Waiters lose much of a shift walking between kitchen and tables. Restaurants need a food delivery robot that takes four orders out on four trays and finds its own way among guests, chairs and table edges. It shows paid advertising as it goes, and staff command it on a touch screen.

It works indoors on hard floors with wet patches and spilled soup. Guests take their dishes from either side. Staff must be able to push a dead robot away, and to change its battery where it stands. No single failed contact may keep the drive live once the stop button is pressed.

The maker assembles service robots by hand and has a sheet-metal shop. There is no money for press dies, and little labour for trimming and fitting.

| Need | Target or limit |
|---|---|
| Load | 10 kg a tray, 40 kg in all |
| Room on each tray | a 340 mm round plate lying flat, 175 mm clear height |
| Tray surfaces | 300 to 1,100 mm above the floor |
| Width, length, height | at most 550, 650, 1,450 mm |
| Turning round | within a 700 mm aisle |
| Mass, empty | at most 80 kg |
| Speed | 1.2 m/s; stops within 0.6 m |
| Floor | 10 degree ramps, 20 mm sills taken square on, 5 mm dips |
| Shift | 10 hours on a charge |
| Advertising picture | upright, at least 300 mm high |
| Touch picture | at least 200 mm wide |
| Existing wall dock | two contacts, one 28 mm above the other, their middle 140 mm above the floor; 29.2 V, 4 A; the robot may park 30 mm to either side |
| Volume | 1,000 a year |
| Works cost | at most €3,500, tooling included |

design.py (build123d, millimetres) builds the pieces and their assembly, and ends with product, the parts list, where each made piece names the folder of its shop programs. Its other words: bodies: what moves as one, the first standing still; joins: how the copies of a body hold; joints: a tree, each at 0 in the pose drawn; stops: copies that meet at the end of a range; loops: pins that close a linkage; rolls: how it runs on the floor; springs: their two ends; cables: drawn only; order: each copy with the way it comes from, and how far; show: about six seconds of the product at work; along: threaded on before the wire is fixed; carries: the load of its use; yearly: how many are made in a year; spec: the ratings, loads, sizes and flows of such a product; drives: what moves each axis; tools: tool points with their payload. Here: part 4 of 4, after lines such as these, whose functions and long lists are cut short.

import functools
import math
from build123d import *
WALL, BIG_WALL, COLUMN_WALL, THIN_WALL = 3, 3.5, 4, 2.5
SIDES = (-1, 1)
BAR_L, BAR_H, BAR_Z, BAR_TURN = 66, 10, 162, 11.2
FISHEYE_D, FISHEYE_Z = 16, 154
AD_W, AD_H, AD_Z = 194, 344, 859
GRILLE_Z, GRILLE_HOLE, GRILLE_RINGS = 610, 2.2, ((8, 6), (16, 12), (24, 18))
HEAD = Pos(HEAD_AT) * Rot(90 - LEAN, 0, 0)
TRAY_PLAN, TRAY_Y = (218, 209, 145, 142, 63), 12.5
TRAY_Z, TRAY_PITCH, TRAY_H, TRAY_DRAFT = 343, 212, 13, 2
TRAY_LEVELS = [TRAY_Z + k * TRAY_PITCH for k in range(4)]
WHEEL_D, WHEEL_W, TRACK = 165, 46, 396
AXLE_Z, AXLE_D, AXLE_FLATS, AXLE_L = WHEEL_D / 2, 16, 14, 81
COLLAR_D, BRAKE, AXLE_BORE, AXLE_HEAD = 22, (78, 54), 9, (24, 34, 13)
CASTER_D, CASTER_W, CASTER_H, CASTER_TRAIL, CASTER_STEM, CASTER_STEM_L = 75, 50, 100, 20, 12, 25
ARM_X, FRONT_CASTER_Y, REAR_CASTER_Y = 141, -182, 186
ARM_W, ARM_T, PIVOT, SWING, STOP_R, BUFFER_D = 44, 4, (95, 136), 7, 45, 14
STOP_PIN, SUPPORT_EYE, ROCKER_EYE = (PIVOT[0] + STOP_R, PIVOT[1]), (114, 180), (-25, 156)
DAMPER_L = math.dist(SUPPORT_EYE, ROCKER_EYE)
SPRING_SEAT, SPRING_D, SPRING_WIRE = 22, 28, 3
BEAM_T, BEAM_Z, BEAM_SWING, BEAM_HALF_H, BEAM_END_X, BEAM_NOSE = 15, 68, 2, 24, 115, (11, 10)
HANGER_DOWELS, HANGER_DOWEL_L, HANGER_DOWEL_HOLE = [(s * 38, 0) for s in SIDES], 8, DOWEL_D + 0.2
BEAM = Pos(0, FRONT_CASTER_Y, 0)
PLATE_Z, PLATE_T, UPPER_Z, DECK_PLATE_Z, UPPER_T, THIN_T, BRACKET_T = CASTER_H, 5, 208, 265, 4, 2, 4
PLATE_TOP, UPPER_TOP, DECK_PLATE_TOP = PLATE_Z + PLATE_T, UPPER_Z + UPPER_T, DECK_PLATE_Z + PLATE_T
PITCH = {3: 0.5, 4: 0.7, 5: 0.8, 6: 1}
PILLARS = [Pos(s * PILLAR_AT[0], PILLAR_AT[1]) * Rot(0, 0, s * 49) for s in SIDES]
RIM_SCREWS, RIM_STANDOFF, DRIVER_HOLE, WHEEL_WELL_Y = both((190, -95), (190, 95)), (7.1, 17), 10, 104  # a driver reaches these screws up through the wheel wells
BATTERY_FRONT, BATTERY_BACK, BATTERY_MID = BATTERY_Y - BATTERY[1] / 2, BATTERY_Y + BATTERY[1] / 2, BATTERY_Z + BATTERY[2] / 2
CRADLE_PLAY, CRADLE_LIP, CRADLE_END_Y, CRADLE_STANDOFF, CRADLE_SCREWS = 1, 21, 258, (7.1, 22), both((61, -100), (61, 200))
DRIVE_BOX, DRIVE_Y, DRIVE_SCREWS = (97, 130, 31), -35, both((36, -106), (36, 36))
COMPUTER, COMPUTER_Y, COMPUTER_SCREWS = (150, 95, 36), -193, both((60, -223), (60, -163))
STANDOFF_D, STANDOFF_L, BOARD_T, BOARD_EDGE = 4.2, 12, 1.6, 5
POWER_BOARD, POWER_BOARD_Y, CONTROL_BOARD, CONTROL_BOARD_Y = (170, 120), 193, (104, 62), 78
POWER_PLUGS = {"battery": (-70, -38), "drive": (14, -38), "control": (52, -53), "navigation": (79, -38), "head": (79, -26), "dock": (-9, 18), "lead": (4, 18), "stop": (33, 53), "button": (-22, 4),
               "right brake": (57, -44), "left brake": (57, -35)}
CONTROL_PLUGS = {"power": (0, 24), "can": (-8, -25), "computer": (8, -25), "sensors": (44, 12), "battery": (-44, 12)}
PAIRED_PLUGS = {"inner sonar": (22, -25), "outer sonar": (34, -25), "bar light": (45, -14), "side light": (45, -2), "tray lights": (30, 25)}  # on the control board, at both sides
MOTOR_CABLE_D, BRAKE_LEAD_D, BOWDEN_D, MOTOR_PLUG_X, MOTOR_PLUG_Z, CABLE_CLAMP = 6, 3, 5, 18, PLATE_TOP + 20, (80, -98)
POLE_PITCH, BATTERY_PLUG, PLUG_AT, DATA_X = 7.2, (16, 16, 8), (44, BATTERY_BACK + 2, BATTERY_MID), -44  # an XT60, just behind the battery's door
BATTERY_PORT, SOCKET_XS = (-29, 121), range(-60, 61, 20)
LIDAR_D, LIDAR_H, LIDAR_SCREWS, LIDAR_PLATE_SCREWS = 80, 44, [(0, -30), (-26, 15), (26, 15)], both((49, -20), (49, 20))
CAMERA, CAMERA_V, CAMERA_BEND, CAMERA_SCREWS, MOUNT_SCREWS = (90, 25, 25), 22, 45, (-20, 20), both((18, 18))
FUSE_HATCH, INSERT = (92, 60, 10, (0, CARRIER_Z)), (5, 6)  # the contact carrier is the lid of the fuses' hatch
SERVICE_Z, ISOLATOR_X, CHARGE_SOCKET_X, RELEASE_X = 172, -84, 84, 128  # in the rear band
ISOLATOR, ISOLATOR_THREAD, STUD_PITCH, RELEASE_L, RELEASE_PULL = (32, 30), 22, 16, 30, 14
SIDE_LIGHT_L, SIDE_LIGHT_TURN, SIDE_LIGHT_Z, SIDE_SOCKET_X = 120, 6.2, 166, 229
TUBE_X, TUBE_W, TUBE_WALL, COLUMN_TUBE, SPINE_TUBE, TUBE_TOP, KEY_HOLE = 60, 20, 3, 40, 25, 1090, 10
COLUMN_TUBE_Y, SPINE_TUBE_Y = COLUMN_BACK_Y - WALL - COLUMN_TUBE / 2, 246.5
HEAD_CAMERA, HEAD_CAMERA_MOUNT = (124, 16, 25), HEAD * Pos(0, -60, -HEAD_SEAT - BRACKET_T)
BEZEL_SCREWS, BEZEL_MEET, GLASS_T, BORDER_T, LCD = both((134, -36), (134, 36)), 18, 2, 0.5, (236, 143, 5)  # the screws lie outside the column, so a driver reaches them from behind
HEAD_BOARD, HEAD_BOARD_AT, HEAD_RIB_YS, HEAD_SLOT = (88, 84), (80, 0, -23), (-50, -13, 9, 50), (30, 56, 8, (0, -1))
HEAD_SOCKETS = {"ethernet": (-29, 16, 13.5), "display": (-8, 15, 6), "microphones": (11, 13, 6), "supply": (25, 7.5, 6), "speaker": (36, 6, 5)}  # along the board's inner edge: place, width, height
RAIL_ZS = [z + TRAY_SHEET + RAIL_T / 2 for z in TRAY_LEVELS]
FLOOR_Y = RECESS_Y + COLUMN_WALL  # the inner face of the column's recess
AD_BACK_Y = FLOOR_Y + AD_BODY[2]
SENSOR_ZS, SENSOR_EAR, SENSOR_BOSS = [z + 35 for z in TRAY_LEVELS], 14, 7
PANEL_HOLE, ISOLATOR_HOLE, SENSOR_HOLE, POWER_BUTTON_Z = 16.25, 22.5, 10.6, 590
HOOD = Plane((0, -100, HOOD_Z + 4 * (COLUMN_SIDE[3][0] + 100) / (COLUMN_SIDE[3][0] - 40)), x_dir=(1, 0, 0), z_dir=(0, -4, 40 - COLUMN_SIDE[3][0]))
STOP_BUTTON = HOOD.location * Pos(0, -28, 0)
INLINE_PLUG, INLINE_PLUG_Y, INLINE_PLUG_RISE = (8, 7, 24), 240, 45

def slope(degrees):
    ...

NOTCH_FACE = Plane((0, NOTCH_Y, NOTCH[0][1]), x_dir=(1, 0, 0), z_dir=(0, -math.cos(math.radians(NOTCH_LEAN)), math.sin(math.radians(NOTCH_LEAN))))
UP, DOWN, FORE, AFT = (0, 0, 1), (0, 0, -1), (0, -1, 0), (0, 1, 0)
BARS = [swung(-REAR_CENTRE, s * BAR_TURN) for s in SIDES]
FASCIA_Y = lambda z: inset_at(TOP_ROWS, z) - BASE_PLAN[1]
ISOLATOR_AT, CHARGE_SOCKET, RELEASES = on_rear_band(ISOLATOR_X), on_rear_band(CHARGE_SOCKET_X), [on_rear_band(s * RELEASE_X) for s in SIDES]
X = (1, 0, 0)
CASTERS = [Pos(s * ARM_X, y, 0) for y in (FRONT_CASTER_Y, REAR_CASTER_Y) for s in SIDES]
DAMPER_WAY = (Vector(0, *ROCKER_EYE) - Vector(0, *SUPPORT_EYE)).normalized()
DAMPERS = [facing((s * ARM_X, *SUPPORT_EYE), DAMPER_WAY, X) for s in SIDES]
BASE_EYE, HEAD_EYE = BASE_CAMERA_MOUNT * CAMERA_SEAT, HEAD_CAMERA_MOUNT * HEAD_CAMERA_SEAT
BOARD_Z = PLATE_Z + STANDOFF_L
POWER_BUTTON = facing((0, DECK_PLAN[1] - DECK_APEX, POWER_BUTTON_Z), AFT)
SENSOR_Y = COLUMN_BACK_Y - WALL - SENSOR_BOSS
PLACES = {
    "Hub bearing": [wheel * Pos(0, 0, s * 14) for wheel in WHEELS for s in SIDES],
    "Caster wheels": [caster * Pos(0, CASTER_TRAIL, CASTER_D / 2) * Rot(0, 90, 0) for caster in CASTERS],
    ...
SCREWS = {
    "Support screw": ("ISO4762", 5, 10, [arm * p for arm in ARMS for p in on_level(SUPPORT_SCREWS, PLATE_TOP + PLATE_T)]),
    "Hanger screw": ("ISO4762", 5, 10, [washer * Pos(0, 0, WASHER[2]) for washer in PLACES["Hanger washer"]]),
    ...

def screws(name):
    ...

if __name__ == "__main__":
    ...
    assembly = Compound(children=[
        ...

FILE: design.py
        *screws("Head screw"),  # Head screw
        *screws("Head board screw"),  # Head board screw
        *screws("Bezel screw"),  # Bezel screw
    ])


# ---------------------------------------------------------------- the product
def copies(name, first=1, last=None):
    last = last or len(SCREWS[name][3] if name in SCREWS else PLACES[name])
    return [f"{name}-{k}" for k in range(first, last + 1)]


def put(what, way=UP, travel=40):
    return {"put": [what] if isinstance(what, str) else what, "from": list(way), "travel": travel}


def spot(place, x=0, y=0, z=0):
    return list((place * Pos(x, y, z)).position)


def along(place, way=UP):
    return list(Vector(spot(place, *way)) - place.position)


def fasten(name, first=1, last=None, travel=30):
    """Steps that drive these screws in, each along its own axis."""
    ways = {}
    for copy, place in zip(copies(name, first, last), SCREWS[name][3][first - 1:]):
        ways.setdefault(tuple(round(c, 4) + 0 for c in along(place)), []).append(copy)
    return [put(names, way, travel) for way, names in ways.items()]


def group(name, steps, way, travel):
    """Built aside, then put in as one."""
    return [{"group": name, "steps": steps}, put("@" + name, way, travel)]


def made(name, material, finish):
    return {name: {"folder": name.lower().replace(" ", "_"), "material": material, "finish": finish}}


def bought(name, what, finish, material, grams, **more):
    return {name: {"bought": what, "finish": finish, "material": material, "grams": grams, **more}}


def thread(d, start, end, male=False, pitch=None):
    return {"male": male, "d": d, "pitch": pitch or PITCH[d], "from": list(start), "to": list(end)}


WHITE, DARK, BLACK, BLUE = "#e9e8e4 plastic", "#262932 plastic", "#0d0d10 plastic", "#3d8bff plastic"
STEEL, SHEET_STEEL, ALUMINIUM, ZINC, POWDER = "mild steel S235", "steel DC01", "aluminium 6061-T6", "zinc steel", "#2a2a2c paint"
HUB = "hub servo motor 6.5 inch 24 V 200 W, 8.5 N m rated, 17 N m peak, with Hall sensors, 4096-count encoder, spring-applied 10 N m brake 24 V 8 W with cable hand release and its NC switch, sealed bearings and solid tyre of soft rubber with three 3 mm grooves, gripping wet tile by at least 0.52"
CASTER = "twin-wheel swivel castor 75 mm, M12 stem 25 long, 50 kg"
DAMPER = "coil-over damper 141 mm between eyes, 40 mm stroke, 1.7 N s/mm, spring 5 N/mm with 40 N preload"
RELEASE = "turn-to-lock pull knob M16, 14 mm stroke, with Bowden cable"
TOUCH = "10.1 inch touch display 1280 x 720, bonded to an edge-to-edge cover glass, 5 V 2.2 W"
BUTTON_THREAD = [thread(16, (0, 0, 0), (0, 0, -12), True, 1)]
CAMERA_THREADS = [thread(3, (x, 0, 0), (x, 0, 6)) for x in CAMERA_SCREWS]

pieces = {}
for names, material, finish in [
    (("Base plate",), "structural steel S355", POWDER),
    (("Upper plate", "Deck plate"), STEEL, POWDER),
    (("Support web", "Support cheek", "Drive web", "Drive cheek", "Caster web", "Beam hanger", "Beam sleeve", "Frame foot", "Tray frame", "Side bracket", "Head bracket"), STEEL, ZINC),
    (("Front beam", "Beam pad"), "structural steel S355", ZINC),
    (("Battery cradle",), "aluminium 5052-H32", "aluminium"),
    (("Lidar plate", "Camera bracket", "Head camera bracket", "Display strap"), SHEET_STEEL, ZINC),
    (("Arm pin", "Damper pin", "Beam pin"), "stainless steel 303", "stainless steel"),
    (("Front post", "Chassis post"), "free-cutting steel 11SMnPb30", "blackened steel"),
    (("Axle clamp",), ALUMINIUM, "aluminium"),
    (("Left column upright", "Right column upright", "Left spine upright", "Right spine upright"), "aluminium 6063-T6", "aluminium"),
    (("Rear pillar",), "aluminium 6063-T6", POWDER),
    (("Charging bar",), "brass C260", "nickel"),
    (("Battery pad", "Display pad"), "foam", "black foam"),
    (("Band front", "Band rear", "Column front", "Spine back", "Head bezel", "Head shell"), "ABS", WHITE),
    (("Skirt front", "Skirt rear", "Battery door"), "ABS", "#3c414e plastic"),
    (("Fascia", "Rear top", "Deck liner", "Column back", "Spine front", "Tray top", "Tray underside"), "ABS", DARK),
    (("Contact carrier",), "PC-ABS V0", BLACK),
    (("Left strip", "Right strip"), "PC", "#2c3440 plastic"),
    (("Tray lens", "Bar lens"), "PC", BLUE),
    (("Base window",), "acrylic", "#14141a clear plastic"),
    (("Power board", "Control board"), "FR4", "green"),
]:
    for name in names:
        pieces |= made(name, material, finish)
for entry in [
    bought("Hub stator", HUB, "steel", "steel", 2100), bought("Hub rotor", HUB, "#35363a paint", "aluminium", 1100),
    bought("Hub bearing", HUB, "steel", "steel", 40), bought("Tyre", HUB, "black rubber", "rubber", 420),
    bought("Caster stem", CASTER, ZINC, "steel", 150, threads=[thread(CASTER_STEM, (0, 0, CASTER_H + CASTER_STEM_L), (0, 0, CASTER_H), True, 1.75)]),
    bought("Caster fork", CASTER, BLACK, "PA6-GF30", 150), bought("Caster wheels", CASTER, "#2b2b2e rubber", "PA6", 200),
    bought("Damper body", DAMPER, "black anodised aluminium", "aluminium", 75), bought("Damper rod", DAMPER, "chrome", "steel", 75), bought("Damper spring", DAMPER, "#c0281e paint", "spring steel", 50),
    bought("Bush", "flanged polymer plain bush 10 x 12 x 5", "#55565a plastic", "acetal (POM)", 0.4),
    bought("Stop buffer", "polyurethane rubber sleeve 90 Shore A, 14 x 46 for a 10 mm pin", "black rubber", "rubber", 4),
    bought("Beam bush", "flanged polymer plain bush 14 x 16 x 12", "#55565a plastic", "acetal (POM)", 1.1),
    bought("Beam buffer", "push-in polyurethane rubber buffer 90 Shore A, 18 x 8, for an 8 mm hole", "black rubber", "rubber", 2.7),
    bought("Grommet", "oval push-in grommet for a 31 x 17 hole", "black rubber", "rubber", 1),
    bought("Cable clamp", "self-adhesive stand-off cable clamp for 6 mm cable", WHITE, "PA6", 3),
    bought("Battery", "lithium iron phosphate battery pack 25.6 V 15 Ah, 30 A, in a flat case with a handle, with BMS protection, thermistor and a charge counter on CAN", "#1d6fc4 plastic", "plastic", 3900),
    bought("Battery plug", "XT60 plug with boot", "#e8c21a plastic", "PA6", 5),
    bought("Servo drive", "two-channel hub motor servo drive 24 V, 15 A rated and 30 A peak a channel, CAN", "black anodised aluminium", "aluminium", 480),
    bought("Navigation computer", "fanless navigation computer 12 V 6 W with inertial unit", "aluminium", "aluminium", 720, threads=[thread(4, (x, y - COMPUTER_Y, 0), (x, y - COMPUTER_Y, 8)) for x, y in COMPUTER_SCREWS]),
    bought("Head computer", "Android board 12 V 3 W with 4G, Wi-Fi, two display outputs and amplifier", "#1c5c38 plastic", "FR4", 110),
    bought("Lidar", "360 degree 905 nm lidar 5 V 2 W", BLACK, "plastic", 210, threads=[thread(4, (x, y, 0), (x, y, 8)) for x, y in LIDAR_SCREWS]),
    bought("Depth camera", "USB colour and depth camera 5 V 1.5 W", BLACK, "aluminium", 75, threads=CAMERA_THREADS),
    bought("Head camera", "slim USB colour and depth camera 5 V 1.5 W, 87 x 58 degrees, with two M3 inserts", BLACK, "aluminium", 90, threads=CAMERA_THREADS),
    bought("Fisheye camera", "USB fisheye camera 5 V 0.5 W, 16 mm barrel", BLACK, "plastic", 12),
    bought("Sonar", "ultrasonic sensor 40 kHz 5 V in a rubber sleeve for a 13 mm hole", "black rubber", "rubber", 5),
    bought("Tray sensor", "infrared distance sensor 5 V 0.05 W", BLACK, "plastic", 5),
    bought("Tray light", "blue LED strip 5 V 0.3 W, 176 mm, self-adhesive", BLUE, "plastic", 3),
    bought("Tray plug", "keyed two-pole wire-to-wire plug and socket in a self-adhesive holder", BLACK, "PA6", 2),
    bought("Bar light", "blue LED strip 5 V 0.2 W, 60 mm, self-adhesive", BLUE, "plastic", 1),
    bought("Side light", "blue LED strip 5 V 0.2 W, 120 mm, self-adhesive", BLUE, "plastic", 2),
    bought("Advertising screen", "15.6 inch display 1920 x 1080 with cover glass, 12 V 5.5 W", "#9cc9dc plastic", "glass", 1450),
    bought("Head screen", TOUCH, "#6fb4f7 plastic", "glass", 300), bought("Head mask", TOUCH, BLACK, "plastic", 10), bought("Head glass", TOUCH, "clear", "glass", 175),
    bought("Speaker", "loudspeaker 4 ohm 10 W, 66 mm", BLACK, "steel", 160),
    bought("Microphone array", "USB six-microphone array 5 V 0.3 W with adhesive gasket", "#1c5c38 plastic", "FR4", 12),
    bought("Antenna", "self-adhesive 4G and Wi-Fi antenna", BLACK, "plastic", 2),
    bought("Stop button", "emergency stop switch 16 mm, twist release, two NC contacts 24 V 3 A", "#c0281e plastic", "plastic", 25, threads=BUTTON_THREAD),
    bought("Power button", "momentary push button switch 16 mm 24 V 3 A", "stainless steel", "stainless steel", 15, threads=BUTTON_THREAD),
    bought("Isolator", "rotary battery isolator switch 32 V 50 A, 22 mm bush, two M5 studs with boots", "#c0281e plastic", "plastic", 55, threads=[thread(ISOLATOR_THREAD, (0, 0, 7), (0, 0, -3), True, 1.5)]),
    bought("Isolator nut", "panel nut M22 x 1.5", "nickel", "brass", 8, threads=[thread(ISOLATOR_THREAD, (0, 0, 0), (0, 0, 4), False, 1.5)]),
    bought("Charge socket", "GX16 panel socket, two poles, 7 A", "nickel", "brass", 10, threads=BUTTON_THREAD),
    bought("Release sleeve", RELEASE, ZINC, "steel", 35, threads=BUTTON_THREAD), bought("Release knob", RELEASE, "#e8c21a plastic", "plastic", 12),
    bought("Button nut", "panel nut M16 x 1", "nickel", "brass", 3, threads=[thread(16, (0, 0, 0), (0, 0, 3), False, 1)]),
    bought("Ring lug", "right-angle crimp ring terminal M3, 1.5 mm2", "tin", "copper", 0.6),
]:
    pieces |= entry
for name, what in {"Caster nut": "ISO7040 M12", "Upright nut": "ISO7040 M5", "Arm clip": "DIN6799 8", "Damper clip": "DIN6799 6", "Beam clip": "DIN6799 12", "Clinch nut": "CLINCH M4",
                   "Standoff": f"STANDOFF M3x{STANDOFF_L}", "Rim standoff": f"STANDOFF M4x{RIM_STANDOFF[1]}", "Cradle standoff": f"STANDOFF M4x{CRADLE_STANDOFF[1]}",
                   "Insert": f"INSERT M4x{INSERT[1]}", "Support dowel": "ISO2338 6x10", "Clamp dowel": "ISO2338 6x20", "Hanger dowel": f"ISO2338 6x{HANGER_DOWEL_L}", "Hanger washer": "ISO7089 M5"}.items():
    pieces[name] = {"bought": what}
for name, (kind, d, length, _) in SCREWS.items():
    pieces[name] = {"bought": f"{kind} {'' if kind == 'TAPPING' else 'M'}{d}x{length}"}

bodies, joints, stops, loops, springs, drives, rolling, running_gear = {"frame": []}, [], [], [], [], [], [], []
joins = [(c, host, "press") for name, host in (("Standoff", "Base plate-1"), ("Cradle standoff", "Battery cradle-1"), ("Clinch nut", "Battery cradle-1"), ("Insert", "Band rear-1")) for c in copies(name)]

for n, (s, side) in enumerate(zip(SIDES, ("right", "left")), 1):
    inward, x = (-s, 0, 0), s * ARM_X
    rocker, wheel, body, plunger, release = (f"{side} {what}" for what in ("rocker", "wheel", "damper", "damper rod", "brake release"))
    own = lambda name, count=2: copies(name, count * (n - 1) + 1, count * n)
    motor = [f"Hub stator-{n}", f"Hub rotor-{n}", f"Tyre-{n}", *own("Hub bearing")]
    webs, cheeks, bushes, buffer = [f"Drive web-{n}", f"Caster web-{n}"], own("Drive cheek"), own("Bush"), f"Stop buffer-{n}"
    pins, clips = own("Arm pin", 3), own("Arm clip", 3)
    caster, caster_nut, knob = [f"Caster {part}-{n + 2}" for part in ("stem", "fork", "wheels")], f"Caster nut-{n + 2}", [f"Release knob-{n}", f"Release sleeve-{n}"]
    bodies[rocker] = [*webs, *cheeks, *bushes, *own("Clamp dowel"), *own("Clamp screw", 4), motor[0], caster[0], caster_nut, *(f"{what}-{n}" for what in ("Axle clamp", "Damper pin", "Damper clip"))]
    bodies |= {wheel: motor[1:], body: [f"Damper body-{n}"], plunger: [f"Damper rod-{n}"], release: knob[:1]}
    joints += [
        {"name": rocker, "type": "hinge", "on": "frame", "moves": rocker, "at": [x, *PIVOT], "axis": X, "range": [-SWING, SWING]},
        {"name": wheel, "type": "hinge", "on": rocker, "moves": wheel, "at": [s * TRACK / 2, 0, AXLE_Z], "axis": X},
        {"name": body, "type": "hinge", "on": "frame", "moves": body, "at": [x, *SUPPORT_EYE], "axis": X},
        {"name": plunger, "type": "slide", "on": body, "moves": plunger, "at": [x, *SUPPORT_EYE], "axis": list(DAMPER_WAY)},
        {"name": release, "type": "slide", "on": "frame", "moves": release, "at": spot(RELEASES[n - 1]), "axis": along(RELEASES[n - 1]), "range": [0, RELEASE_PULL], "holds_by": knob},
    ]
    loops.append({"between": [plunger, rocker], "at": [x, *ROCKER_EYE], "axis": X})
    springs.append({"copy": f"Damper spring-{n}", "from": [body, spot(DAMPERS[n - 1], z=SPRING_SEAT)], "to": [plunger, spot(DAMPERS[n - 1], z=DAMPER_L - SPRING_SEAT)]})
    drives.append({"joint": wheel, "by": motor[:2], "rated": 8.5, "peak": 17, "speed": 840, "brake": True})
    rolling.append([wheel, f"Tyre-{n}"])
    stops += [{"joint": rocker, "at": end * SWING, "between": [cheeks[0], buffer]} for end in SIDES] + [{"joint": release, "at": end, "between": knob} for end in (0, RELEASE_PULL)]
    joins += [(cheek, floor, "weld") for cheek in cheeks for floor in webs] + [(cheek, f"Support web-{n}", "weld") for cheek in own("Support cheek")]  # MIG, along the outside of each cheek
    joins += [(bush, cheek, "press") for bush, cheek in zip(bushes, cheeks)] + [(buffer, pins[1], "press")]
    joins += [(dowel, webs[0], "press") for dowel in own("Clamp dowel")] + [(dowel, "Base plate-1", "press") for dowel in own("Support dowel")]
    running_gear += [
        *group(f"{side} support", [put(f"Support web-{n}"), put(own("Support cheek"))], UP, 20), *fasten("Support screw", 4 * n - 3, 4 * n, 110),
        *group(rocker, [put(webs[0]), put(cheeks), put(webs[1], DOWN), put(own("Clamp dowel"), DOWN), put(bushes[0], (-1, 0, 0), 10), put(bushes[1], X, 10), put(buffer, X, 50)], UP, 130),
        put(pins[:2], inward, 65), put(clips[:2], UP, 20),
        {"put": motor, "path": [[0, 0, -20], [s * 120, 0, 0]]}, put(f"Axle clamp-{n}", DOWN, 30), *fasten("Clamp screw", 4 * n - 3, 4 * n, 40),
        put(caster, DOWN, 40), put(caster_nut, UP, 80),
        put([f"Damper {part}-{n}" for part in ("body", "rod", "spring")], UP, 60),
        put([pins[2], f"Damper pin-{n}"], inward, 65), put([clips[2], f"Damper clip-{n}"], UP, 20),
    ]
bodies["front beam"] = ["Front beam-1", "Beam sleeve-1", *copies("Beam pad"), *copies("Beam bush"), *copies("Caster stem", 1, 2), *copies("Caster nut", 1, 2)]
joints.append({"name": "front beam", "type": "hinge", "on": "frame", "moves": "front beam", "at": spot(BEAM, z=BEAM_Z), "axis": FORE, "range": [-BEAM_SWING, BEAM_SWING]})
stops += [{"joint": "front beam", "at": s * BEAM_SWING, "between": ["Front beam-1", buffer]} for s, buffer in zip(SIDES, copies("Beam buffer"))]
joins += [(c, "Front beam-1", "weld") for c in ("Beam sleeve-1", *copies("Beam pad"))]  # MIG, 5 mm fillets on both faces of the beam
joins += [(c, host, "press") for name, host in (("Beam bush", "Beam sleeve-1"), ("Beam buffer", "Base plate-1"), ("Hanger dowel", "Base plate-1")) for c in copies(name)]
running_gear += [
    put("Beam hanger-1", DOWN), put(copies("Hanger washer"), DOWN, 50), *fasten("Hanger screw", travel=55),
    *group("front beam", [
        put("Front beam-1"), put("Beam sleeve-1", FORE), *[put(c, (s, 0, 0), 25) for s, c in zip(SIDES, copies("Beam pad"))], put("Beam bush-1", FORE, 15), put("Beam bush-2", AFT, 15),
        *[put([f"Caster {part}-{n}" for part in ("stem", "fork", "wheels")], DOWN) for n in (1, 2)], put(copies("Caster nut", 1, 2))], DOWN, 80),
    put("Beam pin-1", FORE, 80), put("Beam clip-1", DOWN, 25),
]
for n, (corner, on) in enumerate((("front right", "front beam"), ("front left", "front beam"), ("rear right", "right rocker"), ("rear left", "left rocker")), 1):
    swivel, roll = f"{corner} swivel", f"{corner} caster"
    bodies |= {swivel: [f"Caster fork-{n}"], roll: [f"Caster wheels-{n}"]}
    joints += [{"name": swivel, "type": "hinge", "on": on, "moves": swivel, "at": spot(CASTERS[n - 1], z=CASTER_H - 11), "axis": UP},
               {"name": roll, "type": "hinge", "on": swivel, "moves": roll, "at": spot(PLACES["Caster wheels"][n - 1]), "axis": X}]
    rolling.append([roll, f"Caster wheels-{n}"])

joins += [(c, "Fascia-1", "press") for c in copies("Sonar")] + [(c, "Deck plate-1", "press") for c in copies("Rim standoff")] + [("Battery plug-1", "Battery-1", "press")]
joins += [(c, f"{plate} plate-1", "press") for c, plate in zip(copies("Grommet"), ("Upper", "Upper", "Deck", "Deck", "Base"))]
joins += [(a, b, "glue") for a, b in [  # pads, clamps, lights, antennas, microphones and side strips stick by tape that peels off
    ("Battery pad-1", "Battery cradle-1"), ("Display pad-1", "Display strap-1"), ("Display pad-2", "Display strap-2"), ("Cable clamp-1", "Base plate-1"), ("Cable clamp-2", "Base plate-1"), ("Fisheye camera-1", "Fascia-1"),
    ("Base window-1", "Fascia-1"), ("Microphone array-1", "Column front-1"), ("Head mask-1", "Head bezel-1"),
    ("Right strip-1", "Band rear-1"), ("Left strip-1", "Band rear-1"), ("Side light-1", "Right strip-1"), ("Side light-2", "Left strip-1"),
    *((c, "Column front-1") for c in copies("Antenna")), *((f"Bar lens-{n}", "Fascia-1") for n in (1, 2)), *((f"Bar light-{n}", f"Bar lens-{n}") for n in (1, 2)),
    *((c, f"{'Left' if k % 2 else 'Right'} spine upright-1") for k, c in enumerate(copies("Tray plug"))),
    *((f"Tray lens-{n}", f"Tray top-{(n + 1) // 2}") for n in range(1, 9)), *((f"Tray light-{n}", f"Tray underside-{(n + 1) // 2}") for n in range(1, 9))]]


def camera_on_bracket(n, bracket, camera, way, travel):
    steps = [put(bracket), put(camera, along((BASE_EYE, HEAD_EYE)[n - 1])), *fasten("Camera screw", 2 * n - 1, 2 * n, 12)]
    return [*group(f"camera {n}", steps, way, travel), *fasten("Mount screw", 2 * n - 1, 2 * n, 10)]


def tray(n):
    pair = (2 * n - 1, 2 * n)
    sheet = group(f"tray sheet {n}", [put(f"Tray underside-{n}"), put(copies("Tray light", *pair))], DOWN, 30)
    return group(f"tray {n}", [put(f"Tray top-{n}"), put(copies("Tray lens", *pair), DOWN), put(f"Tray frame-{n}", DOWN), *sheet, *fasten("Tray screw", 6 * n - 5, 6 * n)], AFT, 480)


def bolt_uprights(first, last):
    nuts = [put(f"Upright nut-{n}", along(PLACES["Upright nut"][n - 1]), 15) for n in range(first, last + 1)]
    return [*fasten("Upright bolt", first, last), *nuts]


HEAD_WAY = along(HEAD)
order = [
    put("Base plate-1"), put(copies("Standoff") + copies("Hanger dowel") + copies("Beam buffer"), DOWN), put([*copies("Support dowel"), "Grommet-5"]),
    *running_gear,
    put(copies("Chassis post"), UP, 110), *fasten("Post screw", 1, 8),  # with the bands off, these eight screws part the chassis from all above it for service
    *group("cradle", [
        put("Battery cradle-1"), *[{"put": copies("Cradle standoff")[k::2], "path": [[0, 0, -25], [-s * 30, 0, 0], [0, 0, 60]]} for k, s in enumerate(SIDES)],
        put(copies("Clinch nut"), FORE, 15), {"put": ["Battery pad-1"], "path": [[0, 10, 0], [0, 0, 50]]}], DOWN, 80),
    *fasten("Cradle screw"), put(copies("Cable clamp")),
    put(["Servo drive-1", "Navigation computer-1", "Control board-1", "Power board-1"], UP, 110), *fasten("Computer screw"), *fasten("Drive screw"), *fasten("Board screw"),
    *group("upper plate", [
        put("Upper plate-1"), put(copies("Front post") + copies("Rear pillar")), *fasten("Deck screw", 1, 6),
        put(copies("Side bracket") + copies("Grommet", 1, 2), DOWN), *fasten("Bracket screw"), *camera_on_bracket(1, "Camera bracket-1", "Depth camera-1", (0, -0.8, -0.6), 60),
        *group("lidar", [put("Lidar plate-1"), put("Lidar-1"), *fasten("Lidar screw")], DOWN, 60), *fasten("Lidar plate screw")], UP, 170),
    *fasten("Post screw", 9, 16),
    put("Rear top-1", UP, 80), *fasten("Top screw"),
    *group("deck", [
        put("Deck plate-1"), put(copies("Frame foot", 1, 2) + copies("Grommet", 3, 4) + copies("Rim standoff")), *fasten("Foot screw"),
        put(["Left column upright-1", "Right column upright-1"], UP, 90), *bolt_uprights(1, 4)], UP, 40),
    *fasten("Deck screw", 7, 12), put("Deck liner-1", UP, 840), *fasten("Liner screw", travel=60),
    *group("head bracket", [put("Head bracket-1"), *camera_on_bracket(2, "Head camera bracket-1", "Head camera-1", along(HEAD_CAMERA_MOUNT, (0, -1, 0)), 60)], UP, 100), *bolt_uprights(5, 8),
    {"group": "column back", "steps": [put("Column back-1"), put(copies("Tray sensor"), FORE), *fasten("Sensor screw")]},
    {"put": ["@column back"], "path": [[0, 120, 0], [0, 0, 950]]}, *fasten("Column back screw"),
    *[step for n in range(1, 5) for step in (*tray(n), *fasten("Rail screw", 2 * n - 1, 2 * n, 60))],
    {"put": ["Spine front-1"], "path": [[0, 12.6, 0], [0, 0, 900]]},
    put(["Left spine upright-1", "Right spine upright-1"], AFT), *bolt_uprights(9, 12), *fasten("Rail screw", 9, 16, 45), *fasten("Spine front screw", travel=45),
    put(copies("Tray plug"), AFT),
    *group("column front", [
        put("Column front-1"), put(["Advertising screen-1", "Speaker-1", *copies("Antenna")], AFT, 70),
        *[step for n in (1, 2) for step in group(f"strap {n}", [put(f"Display strap-{n}"), put(f"Display pad-{n}", FORE)], AFT, 60)],
        *fasten("Strap screw"), *fasten("Speaker screw"), put("Microphone array-1", DOWN, 30), put("Stop button-1", HOOD.z_dir), put("Button nut-1", -HOOD.z_dir, 35)], FORE, 300),
    *fasten("Cover screw", 1, 8, 60), *fasten("Rim screw", 1, 2, 170),
    *group("spine back", [put("Spine back-1"), put("Power button-1", AFT), put("Button nut-2", FORE)], AFT, 300),
    *fasten("Cover screw", 9, 14, 45), *fasten("Rim screw", 3, 4, 170),
    put("Head shell-1", HEAD_WAY, 50), *fasten("Head screw", travel=60), put("Head computer-1", HEAD_WAY), *fasten("Head board screw"),
    *group("face", [put("Head bezel-1"), put(["Head screen-1", "Head mask-1", "Head glass-1"], HEAD_WAY, 20)], HEAD_WAY, 40), *fasten("Bezel screw"),
    # The bands, the skirts and the fascia go on last, so they come off with the upper body in place; the fuses' lid and the battery come off first of all, from behind
    {"put": ["Band front-1"], "path": [[0, 0, -68], [0, -320, 0]]},
    *group("rear band", [
        put("Band rear-1"), put(copies("Insert"), AFT, 15), put("Isolator-1", along(ISOLATOR_AT, DOWN)), put("Isolator nut-1", along(ISOLATOR_AT)), put("Charge socket-1", along(CHARGE_SOCKET)),
        *[put([f"Release sleeve-{n}", f"Release knob-{n}"], along(place)) for n, place in enumerate(RELEASES, 1)],
        *[put(f"Button nut-{n}", along(PLACES["Button nut"][n - 1])) for n in (3, 4, 5)]], AFT, 280),
    put("Skirt front-1", FORE, 320), put("Skirt rear-1", AFT, 280), *fasten("Skirt screw", travel=60), *fasten("Side screw"),
    *group("right strip", [put("Right strip-1"), put("Side light-1", X)], (-1, 0, 0), 40), *group("left strip", [put("Left strip-1"), put("Side light-2", (-1, 0, 0))], X, 40),
    *fasten("Strip screw"),
    *group("fascia", [
        put("Fascia-1"), *[put(f"{what}-{n}", along(BARS[n - 1], AFT), 20) for what in ("Bar lens", "Bar light") for n in (1, 2)],
        put(copies("Sonar") + ["Fisheye camera-1"], FORE), put("Base window-1", -NOTCH_FACE.z_dir, 20)], FORE, 320),
    *fasten("Fascia screw", travel=130),
    *group("contacts", [put("Contact carrier-1"), put(copies("Charging bar"), AFT), *fasten("Contact screw"), put(copies("Ring lug"), FORE), *fasten("Lug screw")], AFT, 30), *fasten("Carrier screw"),
    put("Battery-1", AFT, 440), put("Battery plug-1", AFT, 70), put("Battery door-1", AFT, 30), *fasten("Door screw"),
]

# Rails. Battery, 25.6 V, through the isolator and a 30 A fuse: the relays K1 and K3, in series, feed the servo drive (20 A, 30 A peak). K1 and the small relay K4 close first and charge the drive through 10 ohm, past K3; K3 closes at 90 percent, and K4 then lets go.
# At each start the control board first closes K1 alone, then K4 alone, and reads the drive's voltage, so it finds a welded relay. The battery's BMS counts the charge and reports it over CAN.
# Charging, 29.2 V 4 A, 7.5 A fuse: the dock's bars and the socket each feed the battery through a Schottky diode, whether the robot is on, off or flat, and are dead otherwise. It doesn't drive with a lead plugged in.
# Logic, 3 A fuse: 12 V 3 A for the navigation computer and the head; 5 V 3 A for the lights, the small sensors and the control board, which makes its own 3.3 V.
# The power button starts both converters and the control board keeps them on. It lets go at a long press or with 3 percent of the charge left, and they stay off once the supply has failed.
# Stop button: one NC contact feeds K1's coil, the other those of K3, K4 and the brakes' relay K2. The control board reads both and ramps down at 1.5 m/s2, at which all wheels stay on the floor.
# A capacitor holds each contact's relays for about a second; then they cut the drive and the brakes' springs close, whatever the controller does.
# Brakes: 24 V, 0.35 A each to open, then chopped to half of that through a freewheel diode, 4.5 W for the two; they close at every stand. They hold 20 N m against the 16 that a full load asks on 10 degrees.
# A knob in the rear band opens each brake by a Bowden cable, without current, and locks out; its switch in the hub lies in K1's chain, so the robot can then be pushed but not driven.
# Each hub motor's phases, Hall sensors and encoder share one cable from its hollow axle to its channel of the servo drive; the four cores of its brake and switch run to the power board.
# Control board: sonars (a pulse line each), tray sensors (one I2C chain), lights (low-side switches), CAN to the drive and the battery, serial to the navigation computer.
# Navigation computer, by USB: lidar, both depth cameras, fisheye camera; by Ethernet: the head computer, which runs both screens, speaker, microphones and antennas.
# The upper harness is laid through the pillars before the deck liner goes on; each tray's lights have a short lead to a plug on a spine upright.
# Each lead ends in a keyed plug, with a service loop where a cover comes off, and the runs are tied to the frame; most plugs, the loops and the ties aren't drawn
BEND = 3.3  # radius, in diameters
RED, SHEATH, GREY = "#c0281e plastic", "black rubber", "#8d9096 plastic"
UNDER_PILLAR_Z, DECK_RUN_Z, COLUMN_TOP_Z, BEHIND_HEAD = 191, 296, 1135, -73


def cable(d, finish, *route, carried_by=(), bend=BEND):
    """A cable along straight runs with a round bend at each corner; carried_by names the bodies of its first stations."""
    points = [Vector(*p) for p in route]
    ways = [(b - a).normalized() for a, b in zip(points, points[1:])]
    stations = [(points[0], ways[0])]
    for corner, come, go in zip(points[1:], ways, ways[1:]):
        reach = bend * d * slope(come.get_angle(go) / 2)
        stations += [(corner - come * reach, come), (corner + go * reach, go)]
    stations.append((points[-1], ways[-1]))
    stations = stations[:1] + [b for a, b in zip(stations, stations[1:]) if (b[0] - a[0]).length > 1]
    return {"d": d, "finish": finish, "through": [[carried_by[k] if k < len(carried_by) else "frame", list(at), list(way)] for k, (at, way) in enumerate(stations)]}


def off(plug, z, dx=0, dy=0):
    """Straight up out of a plug to the height z."""
    x, y, top = plug
    return [(x + dx, y + dy, top), (x + dx, y + dy, z)]


def onto(plug, z, dx=0, dy=0):
    return off(plug, z, dx, dy)[::-1]


def power(name):
    x, y = POWER_PLUGS[name]
    return x, POWER_BOARD_Y + y, BOARD_Z + BOARD_T


def control(name, side=1):
    x, y = (CONTROL_PLUGS | PAIRED_PLUGS)[name]
    return side * x, CONTROL_BOARD_Y + y, BOARD_Z + BOARD_T


def computer(socket):
    return SOCKET_XS[socket], COMPUTER_Y + 40, PLATE_TOP + COMPUTER[2] + 3


def up_pillar(side, u, v, low=UNDER_PILLAR_Z, high=None):
    """From inside the base, up through a rear pillar at (u, v) of its section, to the room under the liner."""
    x, y, _ = spot(PILLARS[side > 0], side * u, v)
    return [(side * 85, y, low), (x, y, low), (x, y, high or DECK_RUN_Z - u)]


def up_column(side, u, x, y):
    """A thick cable's way through a pillar and under the liner, to the foot of its lane in the column."""
    return [*up_pillar(side, u, 2.5), (x, 125, DECK_RUN_Z - u), (x, y, DECK_RUN_Z - u)]


def through_head_slot(u, v, z):
    """From behind the head bracket, through its slot, to the height z in the head; v is where the lead ends."""
    return [spot(HEAD, u, v * HEAD_SLOT[1] / (HEAD_BOARD[1] + 6), w) for w in (BEHIND_HEAD, z)]


def onto_head_socket(name, dv=0):
    v, _, high = HEAD_SOCKETS[name]
    edge, z = HEAD_BOARD_AT[0] - HEAD_BOARD[0] / 2, HEAD_BOARD_AT[2] + BOARD_T + high / 2
    return [*through_head_slot(-8, v + 1.5 * dv, z), spot(HEAD, edge - 18, v + dv, z), spot(HEAD, edge, v + dv, z)]


def into_head(x, y, name, dv=0):
    """From the top of a lane in the column to a socket of the head computer."""
    return [(x, y, COLUMN_TOP_Z), *onto_head_socket(name, dv)]


def out_of_battery(x, y, port_x, z):
    """From the battery's rear end, up behind it, forward over it and through the base plate to the height z."""
    behind, over = PLUG_BACK_Y + 14, PLATE_Z - 10
    return [(x, y, BATTERY_MID), (x, behind, BATTERY_MID), (x, behind, over), (port_x, BATTERY_PORT[1], over), (port_x, BATTERY_PORT[1], z)]


def onto_stud(side):
    """Onto the isolator's lower (-1) or upper (1) stud."""
    return [spot(ISOLATOR_AT, 0, side * STUD_PITCH / 2, -ISOLATOR[1] - out) for out in (28, 8)]


PLUG_BACK_Y = PLUG_AT[1] + BATTERY_PLUG[1]
DRIVE_PLUG = (0, DRIVE_Y + 68, PLATE_TOP + 26)
HEAD_EYE_LEAD = [spot(HEAD_EYE, -27, v, HEAD_CAMERA[2] / 2) for v in (-50, -HEAD_CAMERA[1] / 2)]
FISHEYE_Y = FASCIA_Y(FISHEYE_Z) + 19
cables = [
    cable(2.5, GREY, *off(DRIVE_PLUG, 167, -8), *onto(control("can"), 167)),
    cable(5, GREY, *off(power("control"), 166), *onto(control("power"), 166)),
    cable(4, SHEATH, *off(power("navigation"), 175), *onto(computer(6), 175)),
    cable(3, GREY, *off(control("computer"), 167), *onto(computer(5), 167)),
    cable(4, SHEATH, *off((0, 0, UPPER_Z - 3), 190), *onto(computer(4), 190)),
    cable(4, SHEATH, spot(BASE_EYE), spot(BASE_EYE, z=-32), *onto(computer(3), spot(BASE_EYE, z=-32)[2])),
    cable(3, SHEATH, (0, FISHEYE_Y, FISHEYE_Z), (0, FISHEYE_Y + 20, FISHEYE_Z), *onto(computer(2), 160)),
    cable(5, SHEATH, *off(power("head"), UNDER_PILLAR_Z - 12), *up_column(-1, 0, -31, -208), *into_head(-31, -208, "supply")),
    cable(5, BLUE, *off(computer(0), UNDER_PILLAR_Z), (-58, 135, UNDER_PILLAR_Z), *up_column(-1, 6, -38, -208), *into_head(-38, -208, "ethernet")),
    cable(4, SHEATH, *off(computer(1), UNDER_PILLAR_Z), (-52, 125, UNDER_PILLAR_Z), *up_column(-1, -6, -27, -209), *HEAD_EYE_LEAD),
    cable(4, RED, *off(power("stop"), UNDER_PILLAR_Z), *up_column(1, 0, 43, -208), (43, -208, COLUMN_TOP_Z), spot(STOP_BUTTON, 43, 0, -22), spot(STOP_BUTTON, 7.5, 0, -22)),
    cable(3, GREY, *off(power("button"), UNDER_PILLAR_Z - 6), *up_pillar(1, 6, 2.5, UNDER_PILLAR_Z - 6), (0, 150, DECK_RUN_Z - 6), (0, 236, DECK_RUN_Z - 6), (0, 236, POWER_BUTTON_Z), spot(POWER_BUTTON, z=-20)),
    cable(3, GREY, *out_of_battery(DATA_X, PLUG_AT[1], BATTERY_PORT[0] - 9, 162), *onto(control("battery"), 162)),
    cable(4, SHEATH, *out_of_battery(PLUG_AT[0] - POLE_PITCH / 2, PLUG_BACK_Y, BATTERY_PORT[0], 152), *onto(power("battery"), 152, dy=-POLE_PITCH / 2)),
    cable(4, RED, *out_of_battery(PLUG_AT[0] + POLE_PITCH / 2, PLUG_BACK_Y, BATTERY_PORT[0] + 8, SERVICE_Z - STUD_PITCH / 2), *onto_stud(-1)),
    cable(4, RED, *off(power("battery"), SERVICE_Z + STUD_PITCH / 2, dy=POLE_PITCH / 2), *onto_stud(1)),
    cable(2.5, GREY, *off(control("sensors"), UNDER_PILLAR_Z), (60, 145, UNDER_PILLAR_Z), *up_column(1, -6, 0, SENSOR_Y - 5), (0, SENSOR_Y - 5, SENSOR_ZS[0] - 4)),
    *[cable(2.5, GREY, (0, SENSOR_Y - 5, low + 4), (0, SENSOR_Y - 5, high - 4)) for low, high in zip(SENSOR_ZS, SENSOR_ZS[1:])],
    cable(5, SHEATH, (10, AD_BACK_Y + 8, AD_Z + 36), (10, -219, AD_Z + 36), (10, -219, 940), (31, -208, 1010), *into_head(31, -208, "display")),
    cable(0.5, GREY, spot(HEAD, 80, -30, HEAD_BOARD_AT[2] + BOARD_T), spot(HEAD, 80, -30, -11), spot(HEAD, 55, -5, -11), spot(HEAD, 55, -5, -GLASS_T - LCD[2])),
    cable(3, SHEATH, spot(HOOD.location, -25, -8, -COLUMN_WALL - 2), spot(HOOD.location, -25, -25, -COLUMN_WALL - 2), *onto_head_socket("microphones")),
]
for finish, pole, lug in zip((SHEATH, RED), SIDES, PLACES["Ring lug"]):
    across = pole * POLE_PITCH / 2
    cables += [
        cable(4, finish, *off(power("drive"), 179 + across, dy=across), *onto(DRIVE_PLUG, 179 + across, 8 + across)),
        cable(3, finish, spot(lug, 7, 0, 11), spot(lug, 7, 0, 24), (-2 * pole, 244, 150), *onto(power("dock"), 150, -2 * pole)),
        cable(2.5, finish, spot(CHARGE_SOCKET, 0, 3 * pole, -15), spot(CHARGE_SOCKET, 0, 3 * pole, -40), *onto(power("lead"), SERVICE_Z + 3 * pole, -2 * pole)),
        cable(2, finish, (20, FLOOR_Y + 24, GRILLE_Z - 3 * pole), (37 + pole, FLOOR_Y + 24, GRILLE_Z - 3 * pole), (37 + pole, FLOOR_Y + 24, 660), (37 + pole, -208, 740), *into_head(37 + pole, -208, "speaker", 1.2 * pole)),
    ]
for n, (s, side) in enumerate(zip(SIDES, ("right", "left"))):
    axle_x, bar, glow = s * (TRACK / 2 - AXLE_L - AXLE_HEAD[2] / 2), PLACES["Bar light"][n], PLACES["Side light"][n]
    carried, antenna_v, sheath_end = [f"{side} rocker"] * 3, (-18, 2)[n], [spot(RELEASES[n], z=-RELEASE_L - out) for out in (110, 0)]
    from_axle = lambda y, z: [(axle_x, y, AXLE_Z - AXLE_BORE / 2 - 1), (axle_x, y, z)]
    cables += [
        cable(MOTOR_CABLE_D, SHEATH, *from_axle(-8, 140), (s * CABLE_CLAMP[0], CABLE_CLAMP[1] + 14, MOTOR_PLUG_Z), (s * CABLE_CLAMP[0], -128, MOTOR_PLUG_Z),
              (s * MOTOR_PLUG_X, -128, MOTOR_PLUG_Z), (s * MOTOR_PLUG_X, DRIVE_Y - 72, MOTOR_PLUG_Z), carried_by=carried),
        cable(BRAKE_LEAD_D, RED, *from_axle(0, 170), (s * 70, 70, 170), (s * 70, 128, 170), *onto(power(f"{side} brake"), 170), carried_by=carried),
        cable(BOWDEN_D, SHEATH, *from_axle(8, sheath_end[0][2]), *sheath_end, carried_by=carried[:2], bend=10),
        cable(2, GREY, spot(bar), spot(bar, z=-25), (s * 80, -170, BAR_Z), (s * 80, 40, BAR_Z), *onto(control("bar light", s), BAR_Z)),
        cable(2, GREY, spot(glow, SIDE_SOCKET_X, 0, SIDE_LIGHT_Z), (s * 210, 136, SIDE_LIGHT_Z), (s * 210, 136, 199), (s * 100, 136, 199), *onto(control("side light", s), 199)),
        cable(1.5, SHEATH, (s * 23, FLOOR_Y + 0.8, 530), (s * 23, -204, 530), (s * 23, -204, COLUMN_TOP_Z), *through_head_slot(6, antenna_v, -13),
              spot(HEAD, 42, antenna_v, -13), spot(HEAD, 42, antenna_v, HEAD_BOARD_AT[2] + BOARD_T)),
    ]
    for k, name in enumerate(("inner sonar", "outer sonar")):
        x, y, z = spot(PLACES["Sonar"][2 * n + k], z=-22)
        cables.append(cable(2, GREY, (x, y, z), (x, y + 8, z), (x, y + 8, 198), (s * (70 + 4 * k), -170, 198), (s * (70 + 4 * k), 10 + 6 * k, 198), *onto(control(name, s), 198)))
    for k, z in enumerate(RAIL_ZS):
        lane, end = (s * (TUBE_X + 12.5 + 2.4 * k), SPINE_TUBE_Y + 10), spot(PLACES["Tray light"][2 * k + n], 0, s * 86, 1.8)
        low, high, over = (spot(PLACES["Tray plug"][2 * k + n], INLINE_PLUG[1] / 2, 0, v * INLINE_PLUG[2] / 2) for v in (-1, 1, 2))
        cables += [cable(2, GREY, *off(control("tray lights", s), 197, s * (6 - 4 * k)), *up_pillar(s, 3 * k - 4.5, -3.5, 197, 283), (*lane, 283), (*lane, over[2]), over, high),
                   cable(2, GREY, low, (*low[:2], z), (low[0], 185, z), (s * 190, 168, end[2]), end)]


SWIVELS = [j["name"] for j in joints if j["name"].endswith("swivel")]
product = {
    "name": "Restaurant delivery robot with advertising screen",
    "yearly": 1000,
    "pieces": pieces,
    "bodies": bodies,
    "joins": [list(join) for join in joins],
    "joints": joints,
    "stops": stops,
    "loops": loops,
    "springs": springs,
    "drives": drives,
    "tools": [{"on": f"Tray top-{n}", "at": [0, TRAY_Y, z + TRAY_H], "payload_kg": 10} for n, z in enumerate(TRAY_LEVELS, 1)],
    "carries": [{"on": [f"Tray top-{n}"], "newtons": 100} for n in range(1, 5)],
    "rolls": {"along": FORE, "wheels": rolling},
    "cables": cables,
    "order": order,
    "show": [
        {"light": True, "seconds": 0.5}, {"move": {"roll": 700}, "seconds": 2.4},
        {"move": dict.fromkeys(SWIVELS, 180), "seconds": 1}, {"move": {"roll": 0}, "seconds": 2.4}],
    "spec": {"size": [490, 588, 1290], "grams": 71000, "volts": 25.6, "watts": 38, "run_hours": 10},  # 384 Wh: computers, screens, sensors and lights 27 W, converters 3 W; it drives a fifth of the shift, with 24 W for the wheels, 4.5 for the brakes and 2.2 for the relays: 6 W of the 8 allowed
}
